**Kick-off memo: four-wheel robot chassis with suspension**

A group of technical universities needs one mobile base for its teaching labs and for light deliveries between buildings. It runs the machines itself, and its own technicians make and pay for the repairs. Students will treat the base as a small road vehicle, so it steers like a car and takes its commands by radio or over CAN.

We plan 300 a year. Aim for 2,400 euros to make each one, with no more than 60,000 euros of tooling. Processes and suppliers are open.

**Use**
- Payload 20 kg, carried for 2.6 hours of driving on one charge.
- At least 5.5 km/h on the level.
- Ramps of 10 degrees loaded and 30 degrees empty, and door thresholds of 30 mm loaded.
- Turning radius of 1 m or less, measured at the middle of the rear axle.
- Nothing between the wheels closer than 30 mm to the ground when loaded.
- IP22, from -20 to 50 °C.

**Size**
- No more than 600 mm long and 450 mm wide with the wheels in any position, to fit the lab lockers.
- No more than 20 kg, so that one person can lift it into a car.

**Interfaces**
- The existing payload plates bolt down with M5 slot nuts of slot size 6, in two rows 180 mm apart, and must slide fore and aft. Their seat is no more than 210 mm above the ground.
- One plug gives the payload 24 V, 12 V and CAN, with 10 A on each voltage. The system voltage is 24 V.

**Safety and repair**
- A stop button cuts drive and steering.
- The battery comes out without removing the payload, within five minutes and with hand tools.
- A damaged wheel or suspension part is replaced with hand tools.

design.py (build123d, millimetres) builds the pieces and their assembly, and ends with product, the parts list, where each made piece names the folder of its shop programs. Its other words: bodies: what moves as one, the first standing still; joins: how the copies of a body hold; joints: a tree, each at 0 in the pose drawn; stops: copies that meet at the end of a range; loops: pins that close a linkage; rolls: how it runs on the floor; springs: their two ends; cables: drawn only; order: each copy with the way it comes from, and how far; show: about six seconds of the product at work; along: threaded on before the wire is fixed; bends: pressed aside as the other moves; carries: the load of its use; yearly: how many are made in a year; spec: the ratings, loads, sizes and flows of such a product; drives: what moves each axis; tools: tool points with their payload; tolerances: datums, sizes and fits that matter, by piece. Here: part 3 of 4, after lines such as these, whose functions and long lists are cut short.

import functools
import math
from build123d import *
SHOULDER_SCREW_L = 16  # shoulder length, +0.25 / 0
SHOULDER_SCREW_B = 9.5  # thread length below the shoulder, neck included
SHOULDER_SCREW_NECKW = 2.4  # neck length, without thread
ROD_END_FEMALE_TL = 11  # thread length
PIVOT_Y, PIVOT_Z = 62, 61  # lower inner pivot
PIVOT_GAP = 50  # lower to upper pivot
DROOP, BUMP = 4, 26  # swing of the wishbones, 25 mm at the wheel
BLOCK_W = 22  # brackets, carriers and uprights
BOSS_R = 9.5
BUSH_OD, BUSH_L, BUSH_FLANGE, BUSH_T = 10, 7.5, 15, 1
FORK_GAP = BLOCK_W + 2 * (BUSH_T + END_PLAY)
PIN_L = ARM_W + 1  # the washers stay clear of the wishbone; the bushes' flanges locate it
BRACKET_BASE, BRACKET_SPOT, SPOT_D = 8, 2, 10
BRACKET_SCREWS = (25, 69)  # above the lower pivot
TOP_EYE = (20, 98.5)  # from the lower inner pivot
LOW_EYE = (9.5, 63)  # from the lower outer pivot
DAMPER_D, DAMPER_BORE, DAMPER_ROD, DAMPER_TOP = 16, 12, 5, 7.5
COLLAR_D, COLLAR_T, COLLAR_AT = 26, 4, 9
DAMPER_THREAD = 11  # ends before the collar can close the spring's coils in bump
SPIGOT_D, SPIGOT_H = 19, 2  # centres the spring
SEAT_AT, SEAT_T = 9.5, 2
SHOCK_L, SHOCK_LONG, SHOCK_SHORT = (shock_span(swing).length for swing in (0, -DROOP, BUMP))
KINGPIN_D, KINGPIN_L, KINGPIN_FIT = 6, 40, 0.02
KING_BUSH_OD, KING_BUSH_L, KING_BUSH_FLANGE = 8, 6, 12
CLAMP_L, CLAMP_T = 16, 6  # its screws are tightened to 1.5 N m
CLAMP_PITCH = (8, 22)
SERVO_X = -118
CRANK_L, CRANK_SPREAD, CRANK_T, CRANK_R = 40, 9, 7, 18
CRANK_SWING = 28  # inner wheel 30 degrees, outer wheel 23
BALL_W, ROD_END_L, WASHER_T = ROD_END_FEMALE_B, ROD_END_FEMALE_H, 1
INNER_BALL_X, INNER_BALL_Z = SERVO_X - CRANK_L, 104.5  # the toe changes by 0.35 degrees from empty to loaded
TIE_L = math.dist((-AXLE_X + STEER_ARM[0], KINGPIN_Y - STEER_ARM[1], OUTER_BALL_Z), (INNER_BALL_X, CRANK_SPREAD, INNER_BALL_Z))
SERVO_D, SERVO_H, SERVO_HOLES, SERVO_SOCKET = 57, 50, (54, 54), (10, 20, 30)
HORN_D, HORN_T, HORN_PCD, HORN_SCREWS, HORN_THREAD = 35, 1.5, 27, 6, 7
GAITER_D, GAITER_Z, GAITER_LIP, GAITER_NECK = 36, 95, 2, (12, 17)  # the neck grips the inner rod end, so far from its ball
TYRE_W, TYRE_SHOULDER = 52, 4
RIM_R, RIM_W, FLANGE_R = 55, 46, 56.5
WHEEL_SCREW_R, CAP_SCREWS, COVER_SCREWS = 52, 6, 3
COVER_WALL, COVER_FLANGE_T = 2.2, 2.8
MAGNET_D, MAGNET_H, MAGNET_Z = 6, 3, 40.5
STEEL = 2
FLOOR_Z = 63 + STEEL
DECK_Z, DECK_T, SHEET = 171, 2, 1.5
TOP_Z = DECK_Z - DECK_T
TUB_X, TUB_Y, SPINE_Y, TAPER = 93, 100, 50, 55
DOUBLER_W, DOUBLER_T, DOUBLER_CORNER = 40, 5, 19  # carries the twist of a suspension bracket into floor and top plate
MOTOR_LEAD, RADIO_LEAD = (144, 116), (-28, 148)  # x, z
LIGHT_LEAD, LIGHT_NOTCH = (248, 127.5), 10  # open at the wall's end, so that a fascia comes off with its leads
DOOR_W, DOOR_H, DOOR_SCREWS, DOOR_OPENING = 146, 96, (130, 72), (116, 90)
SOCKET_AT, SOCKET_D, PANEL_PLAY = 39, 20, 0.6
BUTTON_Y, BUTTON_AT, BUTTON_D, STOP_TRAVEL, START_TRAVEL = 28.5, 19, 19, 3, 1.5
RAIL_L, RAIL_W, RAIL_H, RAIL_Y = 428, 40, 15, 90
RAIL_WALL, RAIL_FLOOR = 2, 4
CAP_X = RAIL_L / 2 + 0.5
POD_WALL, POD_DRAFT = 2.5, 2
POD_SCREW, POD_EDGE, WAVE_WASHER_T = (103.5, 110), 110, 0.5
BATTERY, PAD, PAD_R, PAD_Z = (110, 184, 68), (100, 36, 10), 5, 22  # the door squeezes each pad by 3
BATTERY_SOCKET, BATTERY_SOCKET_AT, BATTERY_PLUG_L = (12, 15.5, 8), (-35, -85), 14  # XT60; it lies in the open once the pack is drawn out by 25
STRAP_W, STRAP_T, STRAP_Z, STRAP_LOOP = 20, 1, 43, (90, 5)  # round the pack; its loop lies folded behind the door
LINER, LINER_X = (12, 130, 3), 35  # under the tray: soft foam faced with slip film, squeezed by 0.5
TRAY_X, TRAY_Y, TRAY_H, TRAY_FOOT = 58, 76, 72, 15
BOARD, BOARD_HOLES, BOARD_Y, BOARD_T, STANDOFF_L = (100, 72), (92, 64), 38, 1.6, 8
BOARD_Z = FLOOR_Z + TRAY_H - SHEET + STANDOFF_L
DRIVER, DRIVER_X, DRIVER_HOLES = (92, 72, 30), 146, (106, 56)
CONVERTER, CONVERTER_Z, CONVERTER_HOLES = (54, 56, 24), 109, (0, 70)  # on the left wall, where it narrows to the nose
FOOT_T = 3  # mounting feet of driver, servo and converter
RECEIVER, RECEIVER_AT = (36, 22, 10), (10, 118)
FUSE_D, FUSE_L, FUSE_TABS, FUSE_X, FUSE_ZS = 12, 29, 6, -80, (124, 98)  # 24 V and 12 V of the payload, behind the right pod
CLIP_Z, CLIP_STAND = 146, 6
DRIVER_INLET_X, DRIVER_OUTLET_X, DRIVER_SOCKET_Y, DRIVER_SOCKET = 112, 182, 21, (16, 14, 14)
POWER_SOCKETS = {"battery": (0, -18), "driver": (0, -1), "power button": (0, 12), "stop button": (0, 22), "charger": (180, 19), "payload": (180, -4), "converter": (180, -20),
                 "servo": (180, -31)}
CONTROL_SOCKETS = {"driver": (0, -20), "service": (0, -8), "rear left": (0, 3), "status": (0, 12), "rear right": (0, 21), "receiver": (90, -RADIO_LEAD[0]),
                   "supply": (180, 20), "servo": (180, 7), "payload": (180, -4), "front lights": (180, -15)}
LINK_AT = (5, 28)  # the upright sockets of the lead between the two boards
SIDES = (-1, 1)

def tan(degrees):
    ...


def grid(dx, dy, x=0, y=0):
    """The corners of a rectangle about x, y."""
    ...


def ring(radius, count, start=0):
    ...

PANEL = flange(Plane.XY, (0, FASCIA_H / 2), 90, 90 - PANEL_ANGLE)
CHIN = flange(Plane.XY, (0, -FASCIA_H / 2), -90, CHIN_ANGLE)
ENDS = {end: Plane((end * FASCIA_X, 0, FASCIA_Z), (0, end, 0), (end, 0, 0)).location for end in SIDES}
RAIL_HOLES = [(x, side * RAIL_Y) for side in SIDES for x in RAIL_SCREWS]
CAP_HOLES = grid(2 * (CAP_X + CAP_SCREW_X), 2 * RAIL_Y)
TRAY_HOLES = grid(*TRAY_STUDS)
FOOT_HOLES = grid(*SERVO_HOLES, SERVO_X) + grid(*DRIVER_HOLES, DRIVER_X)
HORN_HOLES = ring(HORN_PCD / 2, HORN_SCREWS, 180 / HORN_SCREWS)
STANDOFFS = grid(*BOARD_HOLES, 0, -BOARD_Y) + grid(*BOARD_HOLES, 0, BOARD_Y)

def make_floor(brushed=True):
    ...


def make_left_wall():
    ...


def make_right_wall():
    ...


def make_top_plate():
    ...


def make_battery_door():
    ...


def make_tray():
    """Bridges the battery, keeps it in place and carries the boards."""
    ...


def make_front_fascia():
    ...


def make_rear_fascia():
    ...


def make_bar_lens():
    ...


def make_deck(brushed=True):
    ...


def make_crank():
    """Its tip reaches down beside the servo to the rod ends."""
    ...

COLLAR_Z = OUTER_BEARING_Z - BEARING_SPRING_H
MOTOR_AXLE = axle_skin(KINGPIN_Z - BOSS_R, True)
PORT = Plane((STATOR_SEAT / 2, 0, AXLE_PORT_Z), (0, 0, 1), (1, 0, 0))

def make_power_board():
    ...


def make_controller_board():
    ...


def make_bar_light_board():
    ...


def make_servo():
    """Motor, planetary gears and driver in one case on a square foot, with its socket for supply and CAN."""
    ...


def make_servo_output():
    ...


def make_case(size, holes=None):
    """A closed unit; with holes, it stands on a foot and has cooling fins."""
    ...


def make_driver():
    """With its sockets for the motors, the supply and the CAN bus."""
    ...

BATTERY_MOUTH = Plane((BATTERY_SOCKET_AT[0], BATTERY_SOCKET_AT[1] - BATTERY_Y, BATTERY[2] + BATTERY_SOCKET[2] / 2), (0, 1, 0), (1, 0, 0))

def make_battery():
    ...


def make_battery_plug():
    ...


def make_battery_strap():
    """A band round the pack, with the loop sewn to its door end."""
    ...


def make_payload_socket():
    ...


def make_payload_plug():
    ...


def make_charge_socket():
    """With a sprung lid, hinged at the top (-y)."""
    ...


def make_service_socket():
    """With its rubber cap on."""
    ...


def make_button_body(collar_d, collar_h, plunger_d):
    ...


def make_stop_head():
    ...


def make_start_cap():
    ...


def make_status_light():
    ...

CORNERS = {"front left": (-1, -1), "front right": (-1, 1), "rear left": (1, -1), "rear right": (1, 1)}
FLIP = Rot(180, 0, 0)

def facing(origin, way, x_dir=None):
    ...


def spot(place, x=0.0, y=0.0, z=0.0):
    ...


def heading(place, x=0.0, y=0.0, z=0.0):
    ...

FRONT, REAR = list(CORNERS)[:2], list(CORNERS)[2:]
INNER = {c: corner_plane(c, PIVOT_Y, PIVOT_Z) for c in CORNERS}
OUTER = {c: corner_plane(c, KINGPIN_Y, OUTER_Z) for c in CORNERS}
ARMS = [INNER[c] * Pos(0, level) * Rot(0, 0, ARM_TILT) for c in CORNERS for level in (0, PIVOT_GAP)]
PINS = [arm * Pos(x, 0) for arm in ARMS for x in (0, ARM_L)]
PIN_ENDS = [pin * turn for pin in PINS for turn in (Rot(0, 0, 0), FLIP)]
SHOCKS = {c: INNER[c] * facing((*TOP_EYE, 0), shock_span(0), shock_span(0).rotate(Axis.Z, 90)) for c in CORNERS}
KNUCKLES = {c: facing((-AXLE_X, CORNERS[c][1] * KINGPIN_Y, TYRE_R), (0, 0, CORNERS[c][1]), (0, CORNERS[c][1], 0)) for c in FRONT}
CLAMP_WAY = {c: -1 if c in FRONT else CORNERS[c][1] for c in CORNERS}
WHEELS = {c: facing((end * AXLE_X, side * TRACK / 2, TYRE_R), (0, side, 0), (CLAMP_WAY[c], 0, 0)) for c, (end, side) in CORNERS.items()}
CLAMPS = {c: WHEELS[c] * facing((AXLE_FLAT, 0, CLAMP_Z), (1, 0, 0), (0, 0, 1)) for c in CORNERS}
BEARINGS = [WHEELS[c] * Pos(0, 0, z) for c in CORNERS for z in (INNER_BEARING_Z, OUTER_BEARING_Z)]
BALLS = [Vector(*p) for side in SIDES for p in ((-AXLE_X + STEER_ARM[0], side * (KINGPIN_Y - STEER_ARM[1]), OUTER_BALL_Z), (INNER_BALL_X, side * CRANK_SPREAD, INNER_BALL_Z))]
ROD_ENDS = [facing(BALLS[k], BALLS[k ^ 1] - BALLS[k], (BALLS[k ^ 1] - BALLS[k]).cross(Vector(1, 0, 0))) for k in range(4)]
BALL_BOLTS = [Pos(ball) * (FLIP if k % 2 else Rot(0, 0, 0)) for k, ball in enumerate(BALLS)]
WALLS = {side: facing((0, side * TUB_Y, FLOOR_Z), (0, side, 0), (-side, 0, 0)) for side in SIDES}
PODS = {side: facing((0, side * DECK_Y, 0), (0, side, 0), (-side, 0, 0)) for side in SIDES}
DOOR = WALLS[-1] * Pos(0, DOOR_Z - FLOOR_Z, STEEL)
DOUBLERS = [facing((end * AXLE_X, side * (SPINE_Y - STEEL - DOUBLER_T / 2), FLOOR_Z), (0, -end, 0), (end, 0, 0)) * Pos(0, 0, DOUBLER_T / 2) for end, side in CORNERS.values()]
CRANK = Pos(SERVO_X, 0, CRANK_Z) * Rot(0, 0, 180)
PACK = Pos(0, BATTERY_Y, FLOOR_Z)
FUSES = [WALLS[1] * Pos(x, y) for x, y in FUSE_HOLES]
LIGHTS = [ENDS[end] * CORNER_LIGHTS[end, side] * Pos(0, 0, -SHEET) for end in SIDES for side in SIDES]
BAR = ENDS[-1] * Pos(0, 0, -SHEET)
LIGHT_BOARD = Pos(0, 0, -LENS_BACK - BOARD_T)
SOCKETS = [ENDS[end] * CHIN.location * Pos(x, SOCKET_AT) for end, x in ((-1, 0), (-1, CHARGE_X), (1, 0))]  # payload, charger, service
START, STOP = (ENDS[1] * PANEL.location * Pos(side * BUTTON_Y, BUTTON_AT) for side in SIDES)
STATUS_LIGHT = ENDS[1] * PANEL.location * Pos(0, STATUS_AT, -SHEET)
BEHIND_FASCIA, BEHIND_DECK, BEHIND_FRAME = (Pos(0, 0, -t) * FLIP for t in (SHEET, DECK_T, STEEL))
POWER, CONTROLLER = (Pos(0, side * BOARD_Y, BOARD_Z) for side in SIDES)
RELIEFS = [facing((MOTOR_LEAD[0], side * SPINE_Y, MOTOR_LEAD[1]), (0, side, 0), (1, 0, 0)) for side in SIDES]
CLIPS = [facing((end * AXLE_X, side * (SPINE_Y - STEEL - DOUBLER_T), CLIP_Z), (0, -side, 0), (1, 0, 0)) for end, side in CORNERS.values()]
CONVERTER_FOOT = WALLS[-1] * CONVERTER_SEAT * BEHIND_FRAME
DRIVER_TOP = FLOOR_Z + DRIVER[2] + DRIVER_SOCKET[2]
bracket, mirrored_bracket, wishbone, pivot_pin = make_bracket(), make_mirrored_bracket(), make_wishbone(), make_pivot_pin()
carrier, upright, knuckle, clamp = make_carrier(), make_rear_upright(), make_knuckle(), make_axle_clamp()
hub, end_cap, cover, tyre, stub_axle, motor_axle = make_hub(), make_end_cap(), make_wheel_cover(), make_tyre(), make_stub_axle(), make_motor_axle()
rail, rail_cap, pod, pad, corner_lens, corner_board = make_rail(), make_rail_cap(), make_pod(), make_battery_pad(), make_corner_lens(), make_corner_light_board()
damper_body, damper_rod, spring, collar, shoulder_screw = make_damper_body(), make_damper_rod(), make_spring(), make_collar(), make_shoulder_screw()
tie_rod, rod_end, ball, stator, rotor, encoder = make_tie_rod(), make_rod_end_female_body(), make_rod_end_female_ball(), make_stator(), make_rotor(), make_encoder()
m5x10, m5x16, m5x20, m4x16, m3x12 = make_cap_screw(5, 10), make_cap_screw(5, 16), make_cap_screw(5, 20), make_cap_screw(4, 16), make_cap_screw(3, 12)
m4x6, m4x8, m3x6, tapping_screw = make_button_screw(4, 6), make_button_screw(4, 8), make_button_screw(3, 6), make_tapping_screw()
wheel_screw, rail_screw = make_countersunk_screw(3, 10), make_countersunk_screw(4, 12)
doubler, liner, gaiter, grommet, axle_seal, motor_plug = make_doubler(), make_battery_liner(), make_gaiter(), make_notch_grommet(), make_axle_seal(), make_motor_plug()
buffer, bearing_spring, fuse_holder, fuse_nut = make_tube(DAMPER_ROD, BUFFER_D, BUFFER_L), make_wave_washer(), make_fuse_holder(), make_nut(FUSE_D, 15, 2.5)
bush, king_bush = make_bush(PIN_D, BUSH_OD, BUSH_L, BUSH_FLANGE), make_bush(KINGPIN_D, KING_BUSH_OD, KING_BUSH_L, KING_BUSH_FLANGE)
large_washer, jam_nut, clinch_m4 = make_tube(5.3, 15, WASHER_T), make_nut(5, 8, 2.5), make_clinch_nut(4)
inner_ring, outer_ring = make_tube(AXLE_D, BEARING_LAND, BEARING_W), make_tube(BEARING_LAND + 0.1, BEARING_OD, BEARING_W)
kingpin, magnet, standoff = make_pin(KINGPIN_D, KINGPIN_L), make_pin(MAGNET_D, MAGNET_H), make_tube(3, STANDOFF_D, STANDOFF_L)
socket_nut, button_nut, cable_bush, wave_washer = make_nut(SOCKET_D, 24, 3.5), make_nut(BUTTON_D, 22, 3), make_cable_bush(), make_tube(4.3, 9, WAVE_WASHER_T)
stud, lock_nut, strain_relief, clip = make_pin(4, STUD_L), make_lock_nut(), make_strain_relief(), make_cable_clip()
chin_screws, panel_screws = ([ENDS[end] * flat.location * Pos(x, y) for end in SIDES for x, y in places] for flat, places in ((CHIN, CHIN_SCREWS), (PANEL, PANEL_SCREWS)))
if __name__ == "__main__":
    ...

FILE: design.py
    door_screws = [DOOR * Pos(x, y) for x, y in grid(*DOOR_SCREWS)]
    bracket_screws = [INNER[c] * facing((SPINE_Y - PIVOT_Y, y, 0), (1, 0, 0)) for c in CORNERS for y in BRACKET_SCREWS]
    shock_eyes = [eye for c, (end, side) in CORNERS.items() for eye in (INNER[c] * Pos(*TOP_EYE) * Rot(180 * (end != side), 0, 0), OUTER[c] * Pos(*LOW_EYE))]
    pod_screws = [PODS[side] * Pos(way * POD_SCREW[0], POD_SCREW[1]) for side in SIDES for way in SIDES]

    assembly = Compound(children=[
        Pos(0, 0, FLOOR_Z) * make_floor(),  # Floor-1
        WALLS[-1] * make_left_wall(),  # Left wall-1
        WALLS[1] * make_right_wall(),  # Right wall-1
        Pos(0, 0, TOP_Z) * make_top_plate(),  # Top plate-1
        *[place * doubler for place in DOUBLERS],  # Wall doubler
        *[Pos(x, y, TOP_Z) * BEHIND_FRAME * clinch_m4 for x, y in RAIL_HOLES],  # Frame nut
        *[place * Pos(0, 0, -SHEET) * BEHIND_FRAME * clinch_m4 for place in chin_screws + panel_screws],  # Fascia nut
        *[place * Pos(0, 0, -STEEL) * BEHIND_FRAME * clinch_m4 for place in door_screws],  # Door nut
        *[Pos(x, y, FLOOR_Z - STEEL) * stud for x, y in FOOT_HOLES + TRAY_HOLES],  # Floor stud
        *[CONVERTER_FOOT * Pos(x, y, -STEEL) * stud for x, y in grid(*CONVERTER_HOLES)],  # Wall stud
        *[place * strain_relief for place in RELIEFS],  # Strain relief bushing
        *[place * clip for place in CLIPS],  # Cable clip
        *[facing((end * LIGHT_LEAD[0], side * SPINE_Y, LIGHT_LEAD[1]), (0, side, 0), (end, 0, 0)) * grommet for end, side in CORNERS.values()],  # Notch grommet
        *[facing((INNER_BALL_X, side * SPINE_Y, GAITER_Z), (0, side, 0), (-side, 0, 0)) * gaiter for side in SIDES],  # Tie rod gaiter
        *[INNER[c] * bracket for c in ("front left", "rear right")],  # Suspension bracket
        *[INNER[c] * mirrored_bracket for c in ("front right", "rear left")],  # Mirrored suspension bracket
        *[place * Pos(0, 0, BRACKET_BASE - BRACKET_SPOT) * m5x16 for place in bracket_screws],  # Bracket screw with thread lock
        *[place * wishbone for place in ARMS],  # Wishbone
        *[place * Pos(0, 0, FORK_GAP / 2) * FLIP * bush for place in PIN_ENDS],  # Pivot bush
        *[place * pivot_pin for place in PINS],  # Pivot pin
        *[place * Pos(0, 0, PIN_L / 2) * large_washer for place in PIN_ENDS],  # Pivot washer
        *[place * Pos(0, 0, PIN_L / 2 + WASHER_T) * m5x10 for place in PIN_ENDS],  # Pivot screw with thread lock
        *[OUTER[c] * carrier for c in FRONT],  # Carrier
        *[OUTER[c] * upright for c in REAR],  # Rear upright
        *[place * damper_body for place in SHOCKS.values()],  # Damper body
        *[place * Pos(0, 0, SHOCK_L) * FLIP * damper_rod for place in SHOCKS.values()],  # Damper rod
        *[place * Pos(0, 0, SHOCK_L - SEAT_AT - SEAT_T) * FLIP * buffer for place in SHOCKS.values()],  # Bump rubber
        *[place * Pos(0, 0, COLLAR_AT + COLLAR_T) * spring for place in SHOCKS.values()],  # Spring
        *[place * Pos(0, 0, COLLAR_AT) * collar for place in SHOCKS.values()],  # Preload collar
        *[place * Pos(0, 0, BLOCK_W / 2 - SHOULDER_SCREW_L) * shoulder_screw for place in shock_eyes],  # Shock screw
        *[place * FLIP * Pos(0, 0, BLOCK_W / 2) * jam_nut for place in shock_eyes],  # Shock lock nut
        *[place * knuckle for place in KNUCKLES.values()],  # Knuckle
        *[Pos(place.position) * turn * Pos(0, 0, BOSS_R - PIVOT_GAP / 2) * king_bush for place in KNUCKLES.values() for turn in (Rot(0, 0, 0), FLIP)],  # Kingpin bush
        *[place * Pos(0, 0, -KINGPIN_L / 2) * kingpin for place in KNUCKLES.values()],  # Kingpin
        *[place * clamp for place in CLAMPS.values()],  # Axle clamp
        *[place * Pos(x, y, CLAMP_T) * m4x16 for place in CLAMPS.values() for x, y in grid(*CLAMP_PITCH)],  # Clamp screw with thread lock
        *[WHEELS[c] * stub_axle for c in FRONT],  # Stub axle
        *[WHEELS[c] * motor_axle for c in REAR],  # Motor axle
        *[place * inner_ring for place in BEARINGS],  # Wheel bearing inner ring
        *[place * outer_ring for place in BEARINGS],  # Wheel bearing outer ring
        *[place * Pos(0, 0, COLLAR_Z) * bearing_spring for place in WHEELS.values()],  # Bearing wave washer
        *[WHEELS[c] * stator for c in REAR],  # Motor stator
        *[WHEELS[c] * PORT.location * cable_bush for c in REAR],  # Cable bush
        facing((RADIO_LEAD[0], TUB_Y, RADIO_LEAD[1]), (0, 1, 0)) * cable_bush,  # Cable bush-3
        *[WHEELS[c] * Pos(0, 0, MOTOR_AXLE[0][1]) * FLIP * axle_seal for c in REAR],  # Axle seal
        *[WHEELS[c] * rotor for c in REAR],  # Motor rotor
        *[WHEELS[c] * encoder for c in REAR],  # Wheel encoder
        *[WHEELS[c] * Pos(0, 0, MAGNET_Z) * magnet for c in REAR],  # Encoder magnet
        *[place * hub for place in WHEELS.values()],  # Hub
        *[place * end_cap for place in WHEELS.values()],  # End cap
        *[place * cover for place in WHEELS.values()],  # Wheel cover
        *[place * tyre for place in WHEELS.values()],  # Tyre
        *[place * FLIP * Pos(x, y, TYRE_W / 2) * wheel_screw for place in WHEELS.values() for x, y in ring(WHEEL_SCREW_R, CAP_SCREWS)],  # End cap screw with thread lock
        *[place * Pos(x, y, RIM_W / 2 + COVER_FLANGE_T) * wheel_screw for place in WHEELS.values() for x, y in ring(WHEEL_SCREW_R, COVER_SCREWS, 30)],  # Cover screw with nylon patch
        Pos(SERVO_X, 0, FLOOR_Z) * make_servo(),  # Steering servo-1
        CRANK * make_servo_output(),  # Servo output-1
        CRANK * make_crank(),  # Steering crank-1
        *[CRANK * Pos(x, y, CRANK_T) * m3x12 for x, y in HORN_HOLES],  # Crank screw with thread lock
        *[place * Pos(0, 0, TIE_L / 2) * tie_rod for place in ROD_ENDS[::2]],  # Tie rod
        *[place * Rot(180, 0, 90) * rod_end for place in ROD_ENDS],  # Rod end
        *[place * Pos(0, 0, ROD_END_L) * jam_nut for place in ROD_ENDS],  # Jam nut
        *[place * Rot(90, 0, 0) * ball for place in BALL_BOLTS],  # Rod end ball
        *[place * Pos(0, 0, BALL_W / 2) * m5x20 for place in BALL_BOLTS],  # Rod end screw with thread lock
        Pos(DRIVER_X, 0, FLOOR_Z) * make_driver(),  # Motor driver-1
        *[Pos(DRIVER_OUTLET_X, side * DRIVER_SOCKET_Y, DRIVER_TOP) * motor_plug for side in SIDES],  # Motor plug
        CONVERTER_FOOT * make_case(CONVERTER, CONVERTER_HOLES),  # Converter-1
        *[place * fuse_holder for place in FUSES],  # Fuse holder
        *[place * BEHIND_FRAME * fuse_nut for place in FUSES],  # Fuse holder nut
        *[CONVERTER_FOOT * Pos(x, y, FOOT_T) * lock_nut for x, y in grid(*CONVERTER_HOLES)],  # Lock nut
        *[Pos(x, y, FLOOR_Z + FOOT_T) * lock_nut for x, y in FOOT_HOLES],  # Lock nut
        Pos(0, 0, FLOOR_Z + TRAY_H) * make_tray(),  # Electronics tray-1
        *[Pos(x, y, FLOOR_Z + SHEET) * lock_nut for x, y in TRAY_HOLES],  # Lock nut
        *[Pos(x, y, BOARD_Z - STANDOFF_L) * standoff for x, y in STANDOFFS],  # Standoff
        *[Pos(way * LINER_X, 0, FLOOR_Z + TRAY_H - SHEET) * liner for way in SIDES],  # Battery liner
        POWER * make_power_board(),  # Power board-1
        CONTROLLER * make_controller_board(),  # Controller board-1
        *[Pos(x, y, BOARD_Z + BOARD_T) * m3x6 for x, y in STANDOFFS],  # Board screw with nylon patch
        WALLS[1] * Pos(-RECEIVER_AT[0], RECEIVER_AT[1] - FLOOR_Z) * make_case(RECEIVER),  # Radio receiver-1
        PACK * make_battery(),  # Battery-1
        PACK * Pos(0, 0, STRAP_Z) * make_battery_strap(),  # Battery strap-1
        PACK * BATTERY_MOUTH.location * make_battery_plug(),  # Battery plug-1
        *[WALLS[side] * Pos(0, PAD_Z, -STEEL * (side > 0)) * pad for side in SIDES],  # Battery pad
        DOOR * make_battery_door(),  # Battery door-1
        *[place * m4x6 for place in door_screws],  # Door screw with thread lock
        ENDS[-1] * make_front_fascia(),  # Front fascia-1
        ENDS[1] * make_rear_fascia(),  # Rear fascia-1
        *[place * m4x6 for place in chin_screws],  # Chin screw with thread lock
        *[place * m4x6 for place in panel_screws],  # Panel screw with thread lock
        BAR * make_bar_lens(),  # Bar lens-1
        BAR * LIGHT_BOARD * make_bar_light_board(),  # Bar light board-1
        *[place * corner_lens for place in LIGHTS],  # Corner lens
        *[place * LIGHT_BOARD * corner_board for place in LIGHTS],  # Corner light board
        STATUS_LIGHT * make_status_light(),  # Status light-1
        STOP * make_button_body(25, 3, 14),  # Stop button-1
        STOP * make_stop_head(),  # Stop button head-1
        START * make_button_body(23, 3, 15.4),  # Power button-1
        START * make_start_cap(),  # Power button cap-1
        *[place * BEHIND_FASCIA * button_nut for place in (STOP, START)],  # Button nut
        SOCKETS[0] * make_payload_socket(),  # Payload socket-1
        SOCKETS[0] * make_payload_plug(),  # Payload plug-1
        SOCKETS[1] * make_charge_socket(),  # Charge socket-1
        SOCKETS[2] * make_service_socket(),  # Service socket-1
        *[place * BEHIND_FASCIA * socket_nut for place in SOCKETS],  # Socket nut
        Pos(0, 0, DECK_Z) * make_deck(),  # Deck-1
        *[place * BEHIND_DECK * clinch_m4 for place in pod_screws],  # Pod nut
        *[Pos(0, side * RAIL_Y, DECK_Z) * rail for side in SIDES],  # Rail
        *[Pos(x, y, DECK_Z + RAIL_FLOOR) * rail_screw for x, y in RAIL_HOLES],  # Rail screw with thread lock

        *[Pos(x, y, DECK_Z) * Rot(0, 0, 180 * (x < 0)) * rail_cap for x, y in grid(2 * CAP_X, 2 * RAIL_Y)],  # Rail cap
        *[Pos(x, y, DECK_Z) * BEHIND_DECK * tapping_screw for x, y in CAP_HOLES],  # Rail cap screw
        *[place * pod for place in PODS.values()],  # Side pod
        *[place * Pos(0, 0, POD_WALL + 1) * wave_washer for place in pod_screws],  # Pod spring washer
        *[place * Pos(0, 0, POD_WALL + 1 + WAVE_WASHER_T) * m4x8 for place in pod_screws],  # Pod screw
    ])


# ---------------------------------------------------------------- product
def copies(name, *numbers):
    """Copies by their numbers, or by ranges of them."""
    return [f"{name}-{n}" for some in numbers for n in (some if isinstance(some, (range, list)) else [some])]


def share(name, index, each):
    """The copies that belong to one corner, wheel or side, counted from 0."""
    return copies(name, range(index * each + 1, (index + 1) * each + 1))


def made(name, material, finish, **more):
    return {name: {"folder": name.lower().replace(" ", "_"), "material": material, "finish": finish, **more}}


def thread(male, d, pitch, start, end):
    return {"male": male, "d": d, "pitch": pitch, "from": list(start), "to": list(end)}


def put(names, way=None, travel=None, **more):
    return {"put": names, **({"from": list(way), "travel": travel} if way else {}), **more}


def group(name, *steps):
    return {"group": name, "steps": list(steps)}


def pairs(names, other, how):
    return [[name, other, how] for name in names]


BLACK, SILVER, ANODISED, STEEL_BLACK = "#242427 paint", "#dddde4 paint", "#2b2b2e anodised aluminium", "blackened steel"
ALLOY, Z = "aluminium 6061-T6", (0, 0, 1)
PIVOT_SCREW, BRACKET_SCREW, CLAMP_SCREW, END_CAP_SCREW, CRANK_SCREW, BALL_SCREW, RAIL_SCREW, DOOR_SCREW, UPPER_SCREW, LOWER_SCREW = (
    f"{name} screw with thread lock" for name in ("Pivot", "Bracket", "Clamp", "End cap", "Crank", "Rod end", "Rail", "Door", "Panel", "Chin"))
COVER_SCREW, BOARD_SCREW = (f"{name} screw with nylon patch" for name in ("Cover", "Board"))  # liquid thread lock would craze the ABS covers and run onto the boards
BEARING = "BEARING 6002"
MOTOR = "frameless outer-rotor brushless motor 98 x 20, 27 slots, 30 magnets, 24 V 100 W, 3.9 N m"
DAMPER = "coil-over oil damper 16 x 65, stroke 17, M16 x 1 body, with bump rubber"
SERVO_UNIT = "brushless servo actuator 57 x 50, 24 V, planetary 40:1, 9 N m, 27 N m peak, CAN, absolute output encoder"
ROD_END = "wide-angle female rod end M5, right-hand, bore 5, 22 degrees, 5.3 kN"
STOP_UNIT = "emergency stop button 19 mm, 29 mm head, twist release, 2 NC"
START_UNIT = "panel push button 19 mm, latching, flush, 5 A, green"
SOCKET_THREAD = [thread(True, SOCKET_D, 1, (0, 0, -9), (0, 0, 0))]
BUTTON_THREAD = [thread(True, BUTTON_D, 1, (0, 0, -12), (0, 0, 0))]

pieces = {
    **made("Floor", "steel DC01", BLACK), **made("Left wall", "steel DC01", BLACK), **made("Right wall", "steel DC01", BLACK),
    **made("Top plate", "steel DC01", BLACK), **made("Wall doubler", "mild steel S235", BLACK), **made("Battery door", "steel DC01", BLACK),
    **made("Front fascia", "steel DC01", "#38383b paint"), **made("Rear fascia", "steel DC01", "#38383b paint"),
    **made("Electronics tray", "aluminium 5052-H32", "aluminium"), **made("Deck", "aluminium 5052-H32", SILVER),
    **made("Rail", "aluminium 6063-T6", "aluminium"), **made("Rail cap", "ABS", "#1d1d1f plastic"), **made("Side pod", "ABS", SILVER),
    **made("Bar lens", "acrylic", "white plastic"), **made("Corner lens", "acrylic", "white plastic"),
    **made("Battery pad", "foam", "black foam"), **made("Battery liner", "foam", "black foam"),
    **made("Suspension bracket", ALLOY, ANODISED), **made("Mirrored suspension bracket", ALLOY, ANODISED),
    **made("Wishbone", ALLOY, ANODISED), **made("Carrier", ALLOY, ANODISED), **made("Rear upright", ALLOY, ANODISED),
    **made("Knuckle", ALLOY, ANODISED), **made("Axle clamp", "aluminium 7075-T6", ANODISED), **made("Steering crank", ALLOY, ANODISED),
    **made("Preload collar", ALLOY, ANODISED, threads=[thread(False, DAMPER_D, 1, (0, 0, 0), (0, 0, COLLAR_T + SPIGOT_H))]),
    **made("Spring", "spring steel", "#d01818 paint"), **made("Pivot pin", "stainless steel 303", "stainless steel"), **made("Tie rod", "stainless steel 303", "stainless steel"),
    **made("Stub axle", "steel C45", "zinc steel"), **made("Motor axle", "steel C45", "zinc steel"),
    **made("Hub", ALLOY, ANODISED), **made("End cap", ALLOY, "#414144 anodised aluminium"), **made("Wheel cover", "ABS", "#4a4a4e plastic"),
    **made("Tyre", "rubber NR", "black rubber"),  # tread compound of 55 Shore A: it grips 0.9 or more on dry concrete, and 30 degrees need 0.85
    **made("Power board", "FR4", "green"), **made("Controller board", "FR4", "green"), **made("Bar light board", "FR4", "white"), **made("Corner light board", "FR4", "white"),
    **{f"{name} nut": {"bought": "CLINCH M4"} for name in ("Frame", "Fascia", "Door", "Pod")},
    **{f"{name} stud": {"bought": "STUD M4x12"} for name in ("Floor", "Wall")}, "Lock nut": {"bought": "ISO10511 M4"}, "Standoff": {"bought": "STANDOFF M3x8"},
    **{name: {"bought": size, "finish": "stainless steel"} for name, size in ((BRACKET_SCREW, "ISO4762 M5x16"), (PIVOT_SCREW, "ISO4762 M5x10"), (RAIL_SCREW, "ISO10642 M4x12"))},
    **{name: {"bought": "ISO7380 M4x6", "finish": STEEL_BLACK} for name in (DOOR_SCREW, UPPER_SCREW)},
    **{name: {"bought": "ISO10642 M3x10", "finish": STEEL_BLACK} for name in (END_CAP_SCREW, COVER_SCREW)},
    "Pod screw": {"bought": "ISO7380 M4x8", "finish": "stainless steel"}, LOWER_SCREW: {"bought": "ISO7380 M4x6", "finish": "stainless steel"},
    CLAMP_SCREW: {"bought": "ISO4762 M4x16", "finish": "stainless steel"}, BALL_SCREW: {"bought": "ISO4762 M5x20", "finish": STEEL_BLACK},
    CRANK_SCREW: {"bought": "ISO4762 M3x12"}, BOARD_SCREW: {"bought": "ISO7380 M3x6"}, "Rail cap screw": {"bought": "TAPPING 2.9x9.5"},
    "Jam nut": {"bought": "ISO4035 M5"}, "Shock lock nut": {"bought": "ISO4035 M5", "finish": STEEL_BLACK},
    "Pod spring washer": {"bought": "DIN137 M4", "finish": "stainless steel"},
    "Encoder magnet": {"bought": "diametrically magnetised disc magnet 6 x 3, NdFeB N35", "material": "neodymium", "finish": "nickel", "grams": 0.64},
    "Wheel bearing inner ring": {"bought": BEARING}, "Wheel bearing outer ring": {"bought": BEARING},
    "Bearing wave washer": {"bought": "wave spring washer 15.3 x 20 x 0.3, for 15 mm shaft, 55 N", "material": "spring steel", "finish": "steel", "grams": 0.3, "flexible": True},
    "Pivot washer": {"bought": "large or penny washer ISO7093 M5, 15 x 1, zinc steel", "material": "zinc steel", "finish": "zinc steel", "grams": 1.2},
    "Shock screw": {"bought": "shoulder screw 6 x 16, M5, ISO 7379, 12.9", "material": "alloy steel 12.9", "finish": STEEL_BLACK, "grams": 7.3,
                    "threads": [thread(True, 5, 0.8, (0, 0, -SHOULDER_SCREW_NECKW), (0, 0, -SHOULDER_SCREW_B))]},
    "Kingpin": {"bought": "hardened dowel pin 6 m6 x 40, steel, ISO 8734", "material": "bearing steel", "finish": "steel", "grams": 8.8},
    "Pivot bush": {"bought": "flanged plain bush 8 x 10 x 7.5, flange 15, plastic", "material": "filled pa6 with solid lubricant", "finish": "dark grey plastic", "grams": 0.45},
    "Kingpin bush": {"bought": "flanged plain bush 6 x 8 x 6, flange 12, plastic", "material": "filled pa6 with solid lubricant", "finish": "dark grey plastic", "grams": 0.28},
    "Cable bush": {"bought": "ribbed push-in nylon cable bush for a 9 mm hole, bore 7.8", "material": "PA6", "finish": "black plastic", "grams": 0.1},
    "Strain relief bushing": {"bought": "strain relief bushing, hole 12 x 10.8, round cord 6", "material": "pa6", "finish": "black plastic", "grams": 1.56},
    "Cable clip": {"bought": "self-adhesive nylon cable clip 16 x 16, for 7 mm", "material": "PA6", "finish": "black plastic", "grams": 0.9},
    "Axle seal": {"bought": "moulded rubber cable boot for a 9 mm hole, 6 mm cord", "material": "rubber EPDM", "finish": "black rubber", "grams": 0.6},
    "Notch grommet": {"bought": "slide-in rubber grommet for a 10 mm notch, 2 mm panel, 3.5 mm cord", "material": "rubber EPDM", "finish": "black rubber", "grams": 0.9},
    "Tie rod gaiter": {"bought": "rubber bellows gaiter for a 36 mm hole, 2 mm panel, 9 mm rod, 40 mm stroke", "material": "rubber CR", "finish": "black rubber", "grams": 6, "flexible": True},
    "Fuse holder": {"bought": "panel fuse holder 12 mm with screw cap, with a 10 A fuse 5 x 20", "material": "PA6", "finish": "black plastic", "grams": 6, "threads": [thread(True, FUSE_D, 1, (0, 0, -9), (0, 0, 0))]},
    "Fuse holder nut": {"bought": "panel nut M12 x 1", "material": "brass", "finish": "chrome", "grams": 1.7, "threads": [thread(False, FUSE_D, 1, (0, 0, 0), (0, 0, 2.5))]},
    "Motor plug": {"bought": "keyed hub motor plug 10.5 mm, 3 power pins 15 A and 6 signal pins", "material": "PVC", "finish": "black plastic", "grams": 5},
    "Battery plug": {"bought": "XT60 cable plug, keyed, 30 A", "material": "PA6", "finish": "yellow plastic", "grams": 4},
    "Battery strap": {"bought": "webbing strap 20 x 1 with sewn pull loop", "material": "polyester webbing", "finish": "black fabric", "grams": 11},
    "Damper body": {"bought": DAMPER, "material": "aluminium", "finish": "#3c3c40 paint", "grams": 16, "threads": [thread(True, DAMPER_D, 1, (0, 0, DAMPER_TOP), (0, 0, DAMPER_TOP + DAMPER_THREAD))]},
    "Damper rod": {"bought": DAMPER, "material": "steel", "finish": STEEL_BLACK, "grams": 18},
    "Bump rubber": {"bought": DAMPER, "material": "rubber NBR", "finish": "black rubber", "grams": 0.8},
    "Rod end": {"bought": ROD_END, "material": "zinc steel", "finish": "zinc steel", "grams": 12.2, "threads": [thread(False, 5, 0.8, (0, 0, -ROD_END_L), (0, 0, ROD_END_FEMALE_TL - ROD_END_L))]},
    "Rod end ball": {"bought": ROD_END, "material": "bearing steel", "finish": "chrome", "grams": 6.5},
    "Motor stator": {"bought": MOTOR, "material": "steel", "finish": "copper", "grams": 720}, "Motor rotor": {"bought": MOTOR, "material": "steel", "finish": "steel", "grams": 215},
    "Wheel encoder": {"bought": "absolute on-axis magnetic encoder 28 x 9, 4096 counts, 5 V", "material": "PBT-GF30", "finish": "black plastic", "grams": 8},
    "Steering servo": {"bought": SERVO_UNIT, "material": "aluminium", "finish": "black paint", "grams": 335},
    "Servo output": {"bought": SERVO_UNIT, "material": "steel", "finish": "steel", "grams": 55, "threads": [thread(False, 3, 0.5, (x, y, 0), (x, y, -HORN_THREAD)) for x, y in HORN_HOLES]},
    "Motor driver": {"bought": "two-channel brushless servo driver 24 V, 2 x 15 A, CAN, encoder inputs, dynamic brake", "material": "aluminium", "finish": "black paint", "grams": 300},
    "Converter": {"bought": "DC-DC converter 24 V to 12 V, 15 A, potted", "material": "aluminium", "finish": "aluminium", "grams": 160},
    "Radio receiver": {"bought": "2.4 GHz radio receiver, S.BUS, 5 V", "material": "ABS", "finish": "black plastic", "grams": 10},
    "Battery": {"bought": "lithium battery pack 24 V 10 Ah with protection board and thermistor", "material": "PVC", "finish": "blue plastic", "grams": 2200},
    "Status light": {"bought": "battery status LED indicator 22 x 7, 12 V", "material": "PC", "finish": "white plastic", "grams": 2},
    "Stop button": {"bought": STOP_UNIT, "material": "stainless steel", "finish": "chrome", "grams": 22, "threads": BUTTON_THREAD},
    "Stop button head": {"bought": STOP_UNIT, "material": "aluminium", "finish": "#e01a1a plastic", "grams": 12},
    "Power button": {"bought": START_UNIT, "material": "stainless steel", "finish": "chrome", "grams": 20, "threads": BUTTON_THREAD},
    "Power button cap": {"bought": START_UNIT, "material": "PC", "finish": "#12b886 plastic", "grams": 2},
    "Button nut": {"bought": "panel nut M19 x 1", "material": "brass", "finish": "chrome", "grams": 3, "threads": [thread(False, BUTTON_D, 1, (0, 0, 0), (0, 0, 3))]},
    "Socket nut": {"bought": "panel nut M20 x 1", "material": "brass", "finish": "chrome", "grams": 5, "threads": [thread(False, SOCKET_D, 1, (0, 0, 0), (0, 0, 3.5))]},
    "Payload socket": {"bought": "circular panel socket 20 mm, 6 pins, 10 A, keyed", "material": "zinc", "finish": "chrome", "grams": 24,
                       "threads": SOCKET_THREAD + [thread(True, SOCKET_D, 1, (0, 0, 2), (0, 0, 7))]},
    "Payload plug": {"bought": "circular cable plug 20 mm, 6 pins, 10 A, keyed", "material": "zinc", "finish": "chrome", "grams": 32, "threads": [thread(False, SOCKET_D, 1, (0, 0, 2), (0, 0, 7))]},
    "Charge socket": {"bought": "charging socket 20 mm with sprung lid, 2 pins, 10 A, keyed", "material": "PA6", "finish": "#303033 plastic", "grams": 16, "threads": SOCKET_THREAD},
    "Service socket": {"bought": "circular panel socket 20 mm with rubber cap, 4 pins, keyed", "material": "PA6", "finish": "#303033 plastic", "grams": 16, "threads": SOCKET_THREAD},
}

bodies, joints, loops, stops, springs, bends = {"frame": ["Floor-1"]}, [], [], [], [], []
FRAME = ["Floor-1", "Left wall-1", "Right wall-1", "Top plate-1"]
joins = [[upright, plate, "weld"] for upright in FRAME[1:3] + copies("Wall doubler", range(1, 5)) for plate in FRAME[::3]]  # stitched TIG fillets
CHIN_WAYS, PANEL_WAYS = ([heading(ENDS[end] * flat.location, z=-1) for end in SIDES] for flat in (CHIN, PANEL))
CONVERTER_WAY = heading(CONVERTER_FOOT, z=1)
order = [
    group("floor", put(FRAME[:1]), put(copies("Floor stud", range(1, 13)), (0, 0, -1), 15), *[put(share("Fascia nut", k, 2), way, 8) for k, way in enumerate(CHIN_WAYS)]),
    group("left wall", put(FRAME[1:2]), put(copies("Wall stud", 1, 2), heading(CONVERTER_FOOT, z=-1), 15), put(copies("Door nut", range(1, 5)) + copies("Wall doubler", 1, 3), (0, 1, 0), 10)),
    group("right wall", put(FRAME[2:3]), put(copies("Wall doubler", 2, 4), (0, -1, 0), 10)),
    group("top plate", put(FRAME[3:]), put(copies("Frame nut", range(1, 9)), (0, 0, -1), 10), *[put(share("Fascia nut", k + 2, 2), way, 8) for k, way in enumerate(PANEL_WAYS)]),
    put(["@floor"]), put(["@left wall"], Z, 20), put(["@right wall"], Z, 20), put(["@top plate"], Z, 40),
    put(["Cable bush-3"], (0, 1, 0), 6),  # after the weldment has been coated, with its threads masked
    put(copies("Fuse holder", 1, 2), (0, 1, 0), 32), put(copies("Fuse holder nut", 1, 2), (0, -1, 0), 32),
    put(["Converter-1"], path=[[30 * v for v in CONVERTER_WAY], [0, 0, 105]]), put(copies("Lock nut", 1, 2), path=[[30 * v for v in CONVERTER_WAY], [0, 0, 105]]),
    group("servo", put(["Steering servo-1", "Servo output-1"]), put(["Steering crank-1"], Z, 15), put(copies(CRANK_SCREW, range(1, HORN_SCREWS + 1)), Z, 15)),
    put(["@servo"], Z, 110), put(copies("Lock nut", range(3, 7)), Z, 15),
]
joins += pairs(copies("Frame nut", range(1, 9)) + copies("Fascia nut", range(5, 9)), "Top plate-1", "press") + pairs(copies("Door nut", range(1, 5)) + copies("Wall stud", 1, 2), "Left wall-1", "press")
joins += pairs(copies("Floor stud", range(1, 13)) + copies("Fascia nut", range(1, 5)), "Floor-1", "press") + [["Cable bush-3", "Right wall-1", "press"]]


def hinge(name, on, moves, at, axis, span=None, **more):
    joints.append({"name": name, "type": "hinge", "on": on, "moves": moves, "at": at, "axis": list(axis), **({"range": span} if span else {}), **more})


for k, (corner, (end, side)) in enumerate(CORNERS.items()):
    steered, n = corner in FRONT, k + 1
    lower, upper, upright_body, damper, rod_body, wheel = (f"{corner} {part}" for part in ("lower wishbone", "upper wishbone", "upright", "damper", "damper rod", "wheel"))
    axis, out, inward, clamp_way = (side, 0, 0), (0, side, 0), (0, -side, 0), (CLAMP_WAY[corner], 0, 0)
    arms, bushes, pins, washers, screws = share("Wishbone", k, 2), share("Pivot bush", k, 8), share("Pivot pin", k, 4), share("Pivot washer", k, 8), share(PIVOT_SCREW, k, 8)
    shock_screws, shock_nuts, inner_rings, outer_rings = (share(name, k, 2) for name in ("Shock screw", "Shock lock nut", "Wheel bearing inner ring", "Wheel bearing outer ring"))
    wall = FRAME[1 + (side > 0)]
    block, axle = (f"Carrier-{n}", f"Stub axle-{n}") if steered else (f"Rear upright-{n - 2}", f"Motor axle-{n - 2}")
    bracket_copy = ("Suspension" if end == side else "Mirrored suspension") + f" bracket-{k // 2 + 1}"
    hub_copy, cap_copy, cover_copy, tyre_copy = (f"{name}-{n}" for name in ("Hub", "End cap", "Wheel cover", "Tyre"))
    cylinder, piston, rubber, coil, ring_nut = (f"{name}-{n}" for name in ("Damper body", "Damper rod", "Bump rubber", "Spring", "Preload collar"))
    stator_copy, rotor_copy, encoder_copy, magnet_copy, relief = (f"{name}-{n - 2}" for name in ("Motor stator", "Motor rotor", "Wheel encoder", "Encoder magnet", "Strain relief bushing"))
    port_bush, seal_copy, preload = f"Cable bush-{n - 2}", f"Axle seal-{n - 2}", f"Bearing wave washer-{n}"
    on_axle = [axle, *inner_rings, preload, f"Axle clamp-{n}", *share(CLAMP_SCREW, k, 4)]

    # double wishbone, a parallelogram, and its shock; the other pivots follow the lower wishbone
    bodies[lower], bodies[upper] = [arms[0], *bushes[:4]], [arms[1], *bushes[4:]]
    bodies[upright_body] = [block, *pins[1::2], *washers[2:4], *washers[6:], *screws[2:4], *screws[6:], shock_screws[1], shock_nuts[1]]
    bodies[damper], bodies[rod_body] = [cylinder, ring_nut], [piston, rubber]  # the collar is set by turning it, and the spring's load locks its thread; no joint
    bodies[wheel] = [hub_copy, cap_copy, cover_copy, tyre_copy, *outer_rings, *share(END_CAP_SCREW, k, CAP_SCREWS), *share(COVER_SCREW, k, COVER_SCREWS)]
    hinge(f"{corner} suspension", "frame", lower, spot(INNER[corner]), axis, [-DROOP, BUMP], lifted=True)
    hinge(f"{corner} outer pivot", lower, upright_body, spot(OUTER[corner]), axis)
    hinge(f"{corner} upper pivot", "frame", upper, spot(INNER[corner], 0, PIVOT_GAP), axis)
    hinge(f"{corner} shock eye", "frame", damper, spot(SHOCKS[corner]), axis)
    joints.append({"name": f"{corner} shock", "type": "slide", "on": damper, "moves": rod_body, "at": spot(SHOCKS[corner]), "axis": heading(SHOCKS[corner], z=-1)})
    loops += [{"between": [upper, upright_body], "at": spot(OUTER[corner], 0, PIVOT_GAP), "axis": list(axis)},
              {"between": [rod_body, upright_body], "at": spot(OUTER[corner], *LOW_EYE), "axis": list(axis)}]
    stops += [{"joint": f"{corner} suspension", "at": at, "between": [end_stop, cylinder]} for at, end_stop in ((-DROOP, piston), (BUMP, rubber))]
    bends.append([rubber, cylinder])
    springs.append({"copy": coil, "from": [damper, spot(SHOCKS[corner], z=COLLAR_AT + COLLAR_T)], "to": [rod_body, spot(SHOCKS[corner], z=SHOCK_L - SEAT_AT - SEAT_T)]})
    joins += [[f"Wall doubler-{n}", wall, "weld"], [f"Cable clip-{n}", f"Wall doubler-{n}", "glue"], [f"Notch grommet-{n}", wall, "press"]]
    joins += pairs(bushes[:4], arms[0], "press") + pairs(bushes[4:], arms[1], "press")
    joins += pairs(inner_rings, axle, "press")  # a push fit, held between the axle's shoulder and the housing
    joins += [[outer_rings[0], cap_copy, "press"], [outer_rings[1], hub_copy, "press"], [tyre_copy, hub_copy, "glue"]]

    # the tie rod goes through the wall with its gaiter on
    if steered:
        ends, balls, nuts, bolts = (share(name, k, 2) for name in ("Rod end", "Rod end ball", "Jam nut", BALL_SCREW))
        ways, gaiter_copy = [heading(ROD_ENDS[2 * k + j], z=-1) for j in (0, 1)], f"Tie rod gaiter-{n}"
        joins.append([gaiter_copy, wall, "snap"])
        bends += [[gaiter_copy, other] for other in (f"Tie rod-{n}", *ends, *nuts, balls[1], bolts[1], "Steering crank-1")]  # its neck goes with the rod end
        order += [group(f"{corner} tie rod", put([f"Tie rod-{n}"]), *[put([nuts[j]], ways[j], 20) for j in (0, 1)], put([ends[1], balls[1]], ways[1], 15),
                        put([gaiter_copy], ways[0], 75), put([ends[0], balls[0]], ways[0], 15)),
                  put([f"@{corner} tie rod"], path=[[0, side * 4, 0], [90 * v for v in ways[0]]]), put(bolts[1:], (0, 0, -1), 60)]

    # bracket and wishbones are pinned on the bench
    for level, arm in enumerate(arms):
        away = heading(ARMS[2 * k + level], x=1)
        seats = [put([bushes[4 * level + j]], path=[[-(-1) ** j * side * BUSH_L, 0, 0], [20 * v * (1 if j > 1 else -1) for v in away]]) for j in range(4)]
        order.append(group(arm.lower(), put([arm]), *seats))
    order += [group(f"{corner} links", put([bracket_copy]), *[put([f"@{arm.lower()}"], heading(ARMS[2 * k], x=1), 30) for arm in arms], put(pins[::2], (end, 0, 0), 45),
                    *[put(names[j::4], (way * side, 0, 0), 15) for names in (washers, screws) for j, way in enumerate((1, -1))]),
              put([f"@{corner} links"], (0, 0, -1), 110), put(share(BRACKET_SCREW, k, 2), out, 15),
              group(damper, put([cylinder, piston, rubber]), put([coil], heading(SHOCKS[corner], z=-1), 65), put([ring_nut], heading(SHOCKS[corner], z=-1), 25)),
              put([f"@{damper}"], out, 45), put(shock_screws[:1], (end, 0, 0), 26), put(shock_nuts[:1], (-end, 0, 0), 8)]

    if steered:
        knuckle_body, knuckle_copy, pin_copy, king_bushes = f"{corner} knuckle", f"Knuckle-{n}", f"Kingpin-{n}", share("Kingpin bush", k, 2)
        bodies[upright_body] += king_bushes
        bodies[knuckle_body] = [knuckle_copy, pin_copy, *on_axle, balls[0], bolts[0]]
        bodies[f"{corner} tie rod"] = [f"Tie rod-{n}", *ends, *nuts]
        hinge(f"{corner} kingpin", upright_body, knuckle_body, spot(KNUCKLES[corner]), Z)
        hinge(wheel, knuckle_body, wheel, spot(WHEELS[corner]), (0, -1, 0))
        joints.append({"name": f"{corner} tie rod", "type": "ball", "on": "steering crank", "moves": f"{corner} tie rod", "at": list(BALLS[2 * k + 1]), "axis": list(Z)})  # tilts 17 degrees at most
        loops.append({"type": "ball", "between": [f"{corner} tie rod", knuckle_body], "at": list(BALLS[2 * k]), "axis": list(Z)})
        joins += pairs(king_bushes, block, "press") + [[pin_copy, knuckle_copy, "press"]]
        order.append(group(upright_body, put([block]), *[put([bush_copy], path=[[0, 0, way * KING_BUSH_L], [0, side * 25, 0]]) for bush_copy, way in zip(king_bushes, (1, -1))],
                           put([knuckle_copy], out, 25), put([pin_copy], (0, 0, -1), 60)))
    else:
        bodies[upright_body] += [*on_axle, stator_copy, encoder_copy, port_bush, seal_copy]
        bodies[wheel] += [rotor_copy, magnet_copy]
        hinge(wheel, upright_body, wheel, spot(WHEELS[corner]), (0, -1, 0))
        joins += pairs([stator_copy, port_bush], axle, "press") + pairs([encoder_copy, seal_copy], axle, "glue") + [[rotor_copy, hub_copy, "glue"], [magnet_copy, cover_copy, "glue"], [relief, wall, "snap"]]
    order += [put([f"@{upright_body}" if steered else block], out, 45), put(pins[1::2], (end, 0, 0), 45), put(shock_screws[1:], axis, 30), put(shock_nuts[1:], (-side, 0, 0), 8)]
    order += [put(names[j + 2::4], (way * side, 0, 0), 15) for names in (washers, screws) for j, way in enumerate((1, -1))]
    order += [put(bolts[:1], Z, 25)] if steered else []

    # the bearings are pressed into hub and end cap; the wheel is built on its axle, and then clamped in its upright
    order += [group(f"{corner} hub", put([hub_copy]), put([tyre_copy], out, 55), put([inner_rings[1], outer_rings[1]], inward, 55), *([] if steered else [put([rotor_copy], inward, 40)])),
              group(f"{corner} end cap", put([cap_copy]), put([inner_rings[0], outer_rings[0]], out, 12)),
              group(f"{corner} cover", put([cover_copy]), put([magnet_copy], inward, 25))][:2 if steered else 3]
    windings = [put([stator_copy], inward, 75), put([port_bush], path=[[5 * CLAMP_WAY[corner], 0, 0], [0, -side * 60, 0]]), put([seal_copy], inward, 12)]
    order += [group(wheel, put([axle]), *([] if steered else windings), put([preload], out, 22),
                    put([f"@{corner} hub"], out, 65), put([f"@{corner} end cap"], inward, 50), put(share(END_CAP_SCREW, k, CAP_SCREWS), inward, 15),
                    *([put([cover_copy], out, 15)] if steered else [put([encoder_copy], out, 12), put([f"@{corner} cover"], out, 20)]), put(share(COVER_SCREW, k, COVER_SCREWS), out, 15)),
              put([f"@{wheel}"], out, 40), put([f"Axle clamp-{n}"], clamp_way, 15), put(share(CLAMP_SCREW, k, 4), path=[[CLAMP_WAY[corner] * 30, 0, 0], [0, 0, -70]])]

bodies["steering crank"] = ["Steering crank-1", "Servo output-1", *copies(CRANK_SCREW, range(1, HORN_SCREWS + 1)), *[f"{name}-{n}" for name in ("Rod end ball", BALL_SCREW) for n in (2, 4)]]
joints.insert(0, {"name": "steering", "type": "hinge", "on": "frame", "moves": "steering crank", "at": spot(CRANK), "axis": list(Z), "range": [-CRANK_SWING, CRANK_SWING]})
for name, place, travel, head, body in (("stop button", STOP, STOP_TRAVEL, "Stop button head-1", "Stop button-1"), ("power button", START, START_TRAVEL, "Power button cap-1", "Power button-1")):
    bodies[name] = [head]
    joints.append({"name": name, "type": "slide", "on": "frame", "moves": name, "at": spot(place), "axis": heading(place, z=-1), "range": [0, travel], "holds_by": [head, body]})

joins += pairs(copies("Standoff", range(1, 9)), "Electronics tray-1", "press") + pairs(copies("Pod nut", range(1, 5)), "Deck-1", "press")
joins += [["Battery pad-1", "Battery door-1", "glue"], ["Battery pad-2", "Right wall-1", "glue"], *pairs(copies("Battery liner", 1, 2), "Electronics tray-1", "glue"),  # self-adhesive
          ["Radio receiver-1", "Right wall-1", "glue"], ["Battery strap-1", "Battery-1", "glue"],  # double-sided tape
          ["Battery plug-1", "Battery-1", "press"], *pairs(copies("Motor plug", 1, 2), "Motor driver-1", "press"),
          ["Bar lens-1", "Front fascia-1", "glue"], ["Bar light board-1", "Bar lens-1", "glue"], ["Status light-1", "Rear fascia-1", "glue"]]
joins += [join for n in range(1, 5) for join in ([f"Corner lens-{n}", "Front fascia-1" if n < 3 else "Rear fascia-1", "glue"], [f"Corner light board-{n}", f"Corner lens-{n}", "glue"])]
order += [
    put(["Motor driver-1"], Z, 110), put(copies("Lock nut", range(7, 11)), Z, 15), put(copies("Motor plug", 1, 2), Z, 12), put(["Battery pad-2"], (0, -1, 0), 20),
    *[step for k, side in enumerate(SIDES) for step in (put([f"Strain relief bushing-{k + 1}"], (0, side, 0), 15), put(copies("Cable clip", k + 1, k + 3), (0, -side, 0), 12))],
    group("tray", put(["Electronics tray-1"]), put(copies("Standoff", range(1, 9)), (0, 0, -1), 12), put(copies("Battery liner", 1, 2), (0, 0, -1), 75),
          put(["Power board-1", "Controller board-1"], Z, 15), put(copies(BOARD_SCREW, range(1, 9)), Z, 10)),
    put(["@tray"], Z, 110), put(copies("Lock nut", range(11, 15)), Z, 15), put(["Radio receiver-1"], (0, 1, 0), 15),
]
for k, (end, name) in enumerate(zip(SIDES, ("Front", "Rear"))):
    socket, panel_way = SOCKETS[k + 1], heading(ENDS[end] * PANEL.location, z=1)
    lights = [put([f"{part}-{n + 1}"], heading(LIGHTS[n], z=-1), 8) for n in (2 * k, 2 * k + 1) for part in ("Corner lens", "Corner light board")]
    fittings = [put(["Bar lens-1"], (1, 0, 0), 10), put(["Bar light board-1"], (1, 0, 0), 10),
                put(["Payload socket-1"], heading(SOCKETS[0], z=1), 18), put(["Socket nut-1"], heading(SOCKETS[0], z=-1), 14)] if end < 0 else [
        put(["Status light-1"], heading(STOP, z=-1), 8), put(["Stop button-1", "Stop button head-1"], panel_way, 35), put(["Power button-1", "Power button cap-1"], panel_way, 35),
        put(copies("Button nut", 1, 2), heading(STOP, z=-1), 32)]
    order += [group(f"{name.lower()} fascia", put([f"{name} fascia-1"]), *lights, put(["Service socket-1" if k else "Charge socket-1"], heading(socket, z=1), 18),
                    put([f"Socket nut-{k + 2}"], heading(socket, z=-1), 14), *fittings),
              put(share("Notch grommet", k, 2), (end, 0, 0), 22), put([f"@{name.lower()} fascia"], (end, 0, 0), 70),
              put(share(LOWER_SCREW, k, 2), heading(socket, z=1), 10), put(share(UPPER_SCREW, k, 2), panel_way, 10)]
order += [
    group("battery", put(["Battery-1"]), put(["Battery strap-1"], (0, 0, -1), 65)), put(["@battery"], (0, -1, 0), 200), put(["Battery plug-1"], (1, 0, 0), 10),
    group("door", put(["Battery door-1"]), put(["Battery pad-1"], (0, 1, 0), 15)),
    put(["@door"], (0, -1, 0), 20), put(copies(DOOR_SCREW, range(1, 5)), (0, -1, 0), 10),
    group("deck", put(["Deck-1"]), *[put(share("Pod nut", k, 2), (0, -side, 0), 8) for k, side in enumerate(SIDES)],
          put(copies("Rail cap", range(1, 5)), Z, 10), put(copies("Rail cap screw", range(1, 5)), (0, 0, -1), 15)),
    put(["@deck"], Z, 80), put(copies("Rail", 1, 2), Z, 20), put(copies(RAIL_SCREW, range(1, 9)), Z, 25), put(["Payload plug-1"], heading(SOCKETS[0], z=1), 10),
    *[step for k, side in enumerate(SIDES) for step in (put([f"Side pod-{k + 1}"], (0, side, 0), 30),
                                                         *[put(share(name, k, 2), (0, side, 0), 15) for name in ("Pod spring washer", "Pod screw")])],
]


def lay(d, wires, *corners, radius=None):
    """Parallel wires (colour, offset at the start) along straight runs with round corners. A corner is a point on the frame, or (body, point)."""
    carriers, points = zip(*[(corner[0], Vector(corner[1])) if isinstance(corner[0], str) else ("frame", Vector(corner)) for corner in corners])
    ways = [(b - a).normalized() for a, b in zip(points, points[1:])]
    radius = radius or 3.2 * d + max(Vector(offset).length for _, offset in wires)
    for colour, offset in wires:
        offset = Vector(offset)
        through = [(carriers[0], points[0] + offset, ways[0])]
        for carrier, corner, before, after in zip(carriers[1:], points[1:], ways, ways[1:]):
            turn = before.get_angle(after)
            through.append((carrier, corner - before * radius * tan(turn / 2) + offset, before))
            offset = offset.rotate(Axis((0, 0, 0), before.cross(after)), turn)
            through.append((carrier, corner + after * radius * tan(turn / 2) + offset, after))
        through.append((carriers[-1], points[-1] + offset, ways[-1]))
        cables.append({"d": d, "finish": f"{colour} rubber", "through": [[body, [round(v, 2) for v in point], [round(v, 4) for v in way]] for body, point, way in through]})


def twin(pitch, apart=(0, 1, 0)):
    return [("red", Vector(apart) * pitch / 2), ("black", Vector(apart) * -pitch / 2)]


def board_socket(sockets, name):
    """The mouth of a socket on its board; x points out of it."""
    way, along_edge = sockets[name]
    return Rot(0, 0, way) * Pos(BOARD[way == 90] / 2, along_edge)


def power(name, ahead=-5, aside=0):
    return spot(POWER * board_socket(POWER_SOCKETS, name), ahead, aside, BOARD_T + 3)


def control(name, ahead=-5):
    return spot(CONTROLLER * board_socket(CONTROL_SOCKETS, name), ahead, 0, BOARD_T + 3)


# Supply rails
#   24 V battery: 10 Ah pack with its protection board, XT60 and 30 A fuse on the power board; the charge socket feeds it through 10 A
#   24 V auxiliary: 30 A relay K1, switched by the power button; converter fused at 15 A, payload at 20 A on the board and 10 A in a panel holder
#   24 V drive: 30 A relays K2 and K3 in series behind K1; 13 A rated, 25 A peak. Each coil runs through its own NC contact of the stop button.
#     K2's contact also feeds the 10 ohm precharge, which enters between the two relays. The controller reads the voltage before and behind K3
#     At each start the rail must stay dead until K3 is armed; K2 follows once the rail has charged, and after a stop both are armed only on a new command
#     At each stop the point between the relays must go dead. After a weld the controller reports it and arms neither
#   12 V: converter, 15 A; payload through a 10 A panel fuse, controller board through 2 A, lights (0.2 A) through a 0.5 A resettable fuse behind that
#   5 V and 3.3 V: regulators on the controller board, 0.15 A; receiver, CAN transceiver, microcontroller
# Consumers
#   Rear motors: one driver channel each on the drive rail, 15 A peak, three 1.5 mm2 phase wires through the hollow axle
#     The motors brake and park; when its supply is cut the driver shorts their phases. There is no friction brake
#   Wheel encoders: the driver's encoder inputs, 5 V, six cores in each motor's 6 mm lead
#   Steering servo with its driver and encoder: drive rail through 10 A, 2.5 A rated, 8 A peak, and CAN from the controller. The stop button cuts it, and the wheels can then be turned by hand
#   Stop button: 4-core lead to the power board; its second NC contact holds K3 and also reaches the controller's stop input by the 7-core link lead
#   Power button: 2-core lead to the power board. Receiver, lights and status light: the controller, one lead each
#   CAN: controller to driver, steering servo, payload socket and service socket
cables, ONE, RED = [], [("black", (0, 0, 0))], [("red", (0, 0, 0))]
BEHIND_SOCKET, BEHIND_BUTTON, CLIP_Y = -13, -31, SPINE_Y - STEEL - DOUBLER_T - CLIP_STAND
LEAD_Z, MOTOR_BEND = power("battery")[2], 18.5
SERVO_PLUG_X, SERVO_PLUG_Z = SERVO_X + (SERVO_D + SERVO_SOCKET[0]) / 2, FLOOR_Z + SERVO_SOCKET[2]


def converter(x, y, ahead=0):
    return spot(CONVERTER_FOOT, x, y, CONVERTER[2] + ahead)


def fuse(k, tab, ahead=0):
    return spot(FUSES[k], tab * FUSE_TABS / 2, 0, -FUSE_L - ahead)


def to_payload(y):
    """Over the crank and down into the socket under the nose."""
    return (-140, y, 136), spot(SOCKETS[0], y, 0, -67), spot(SOCKETS[0], y, 0, BEHIND_SOCKET)


battery_plug = PACK * BATTERY_MOUTH.location
lay(3.6, twin(5), spot(battery_plug, z=BATTERY_PLUG_L), spot(battery_plug, z=65), (55, BATTERY_SOCKET_AT[1], LEAD_Z), (80, BATTERY_SOCKET_AT[1], LEAD_Z), power("battery", 30), power("battery"))
lay(3.6, twin(5), power("driver"), power("driver", 48), (DRIVER_INLET_X, -DRIVER_SOCKET_Y, 132), (DRIVER_INLET_X, -DRIVER_SOCKET_Y, DRIVER_TOP))
lay(2.6, twin(4), power("servo", -29), (SERVO_PLUG_X, power("servo")[1], LEAD_Z), (SERVO_PLUG_X, -5, SERVO_PLUG_Z))
lay(3, ONE, control("servo"), control("servo", 22), (SERVO_PLUG_X, 6, 118), (SERVO_PLUG_X, 6, SERVO_PLUG_Z))
lay(2.6, twin(3), power("converter"), power("converter", 24), converter(8, 14, 20), converter(8, 14))
lay(2.6, twin(3), control("supply"), control("supply", 14), (-64, 18, 87), converter(0, -22, 22), converter(0, -22))
lay(2.6, RED, power("payload", aside=-2.5), power("payload", 13, -2.5), (-63, -31.5, 128), (-74, 44, 128), fuse(0, -1, 13), fuse(0, -1))
lay(2.6, RED, fuse(0, 1), fuse(0, 1, 14), (-108, 42, 112), (-118, 24, 134), *to_payload(2.6))
lay(2.6, RED, converter(0, -10), converter(0, -10, 20), (-73, 44, FUSE_ZS[1]), fuse(1, -1, 13), fuse(1, -1))
lay(2.6, RED, fuse(1, 1), fuse(1, 1, 14), (-100, 38, 102), (-108, 22, 134), *to_payload(0))
lay(2.6, ONE, power("payload", aside=2.5), power("payload", 28, 2.5), (-96, -30, 122), (-112, -14, 134), *to_payload(-2.6))
lay(2.6, ONE, converter(-20, 8), converter(-20, 8, 12), (-78, -55, 134), (-116, -24, 134), *to_payload(-5.2))
lay(3, ONE, control("payload"), control("payload", 35), (-112, 44, 122), (-126, 26, 134), *to_payload(5.4))
lay(2.6, twin(-3), power("charger"), power("charger", 35), (-125, -CLIP_Y, CLIP_Z), (-216, -CLIP_Y, CLIP_Z), spot(SOCKETS[1], z=BEHIND_SOCKET - 17), spot(SOCKETS[1], z=BEHIND_SOCKET))
lay(3, ONE, control("driver"), control("driver", 55), (DRIVER_INLET_X, DRIVER_SOCKET_Y, 132), (DRIVER_INLET_X, DRIVER_SOCKET_Y, DRIVER_TOP))
lay(3, ONE, control("service"), control("service", 65), (135, 8, 144), (195, 0, 130), spot(SOCKETS[2], z=BEHIND_SOCKET))
lay(2.6, ONE, power("power button"), power("power button", 30), (100, -10, 156), (195, -10, 135), spot(START, z=BEHIND_BUTTON - 14), spot(START, z=BEHIND_BUTTON))
lay(3, ONE, power("stop button"), power("stop button", 20), (130, 2, 126), (196, 8, 118), spot(STOP, z=BEHIND_BUTTON - 14), spot(STOP, z=BEHIND_BUTTON))
lay(2.6, ONE, *[(LINK_AT[0], side * (BOARD_Y - LINK_AT[1]), BOARD_Z + z) for side, z in ((-1, 6), (-1, 20), (1, 20), (1, 6))])
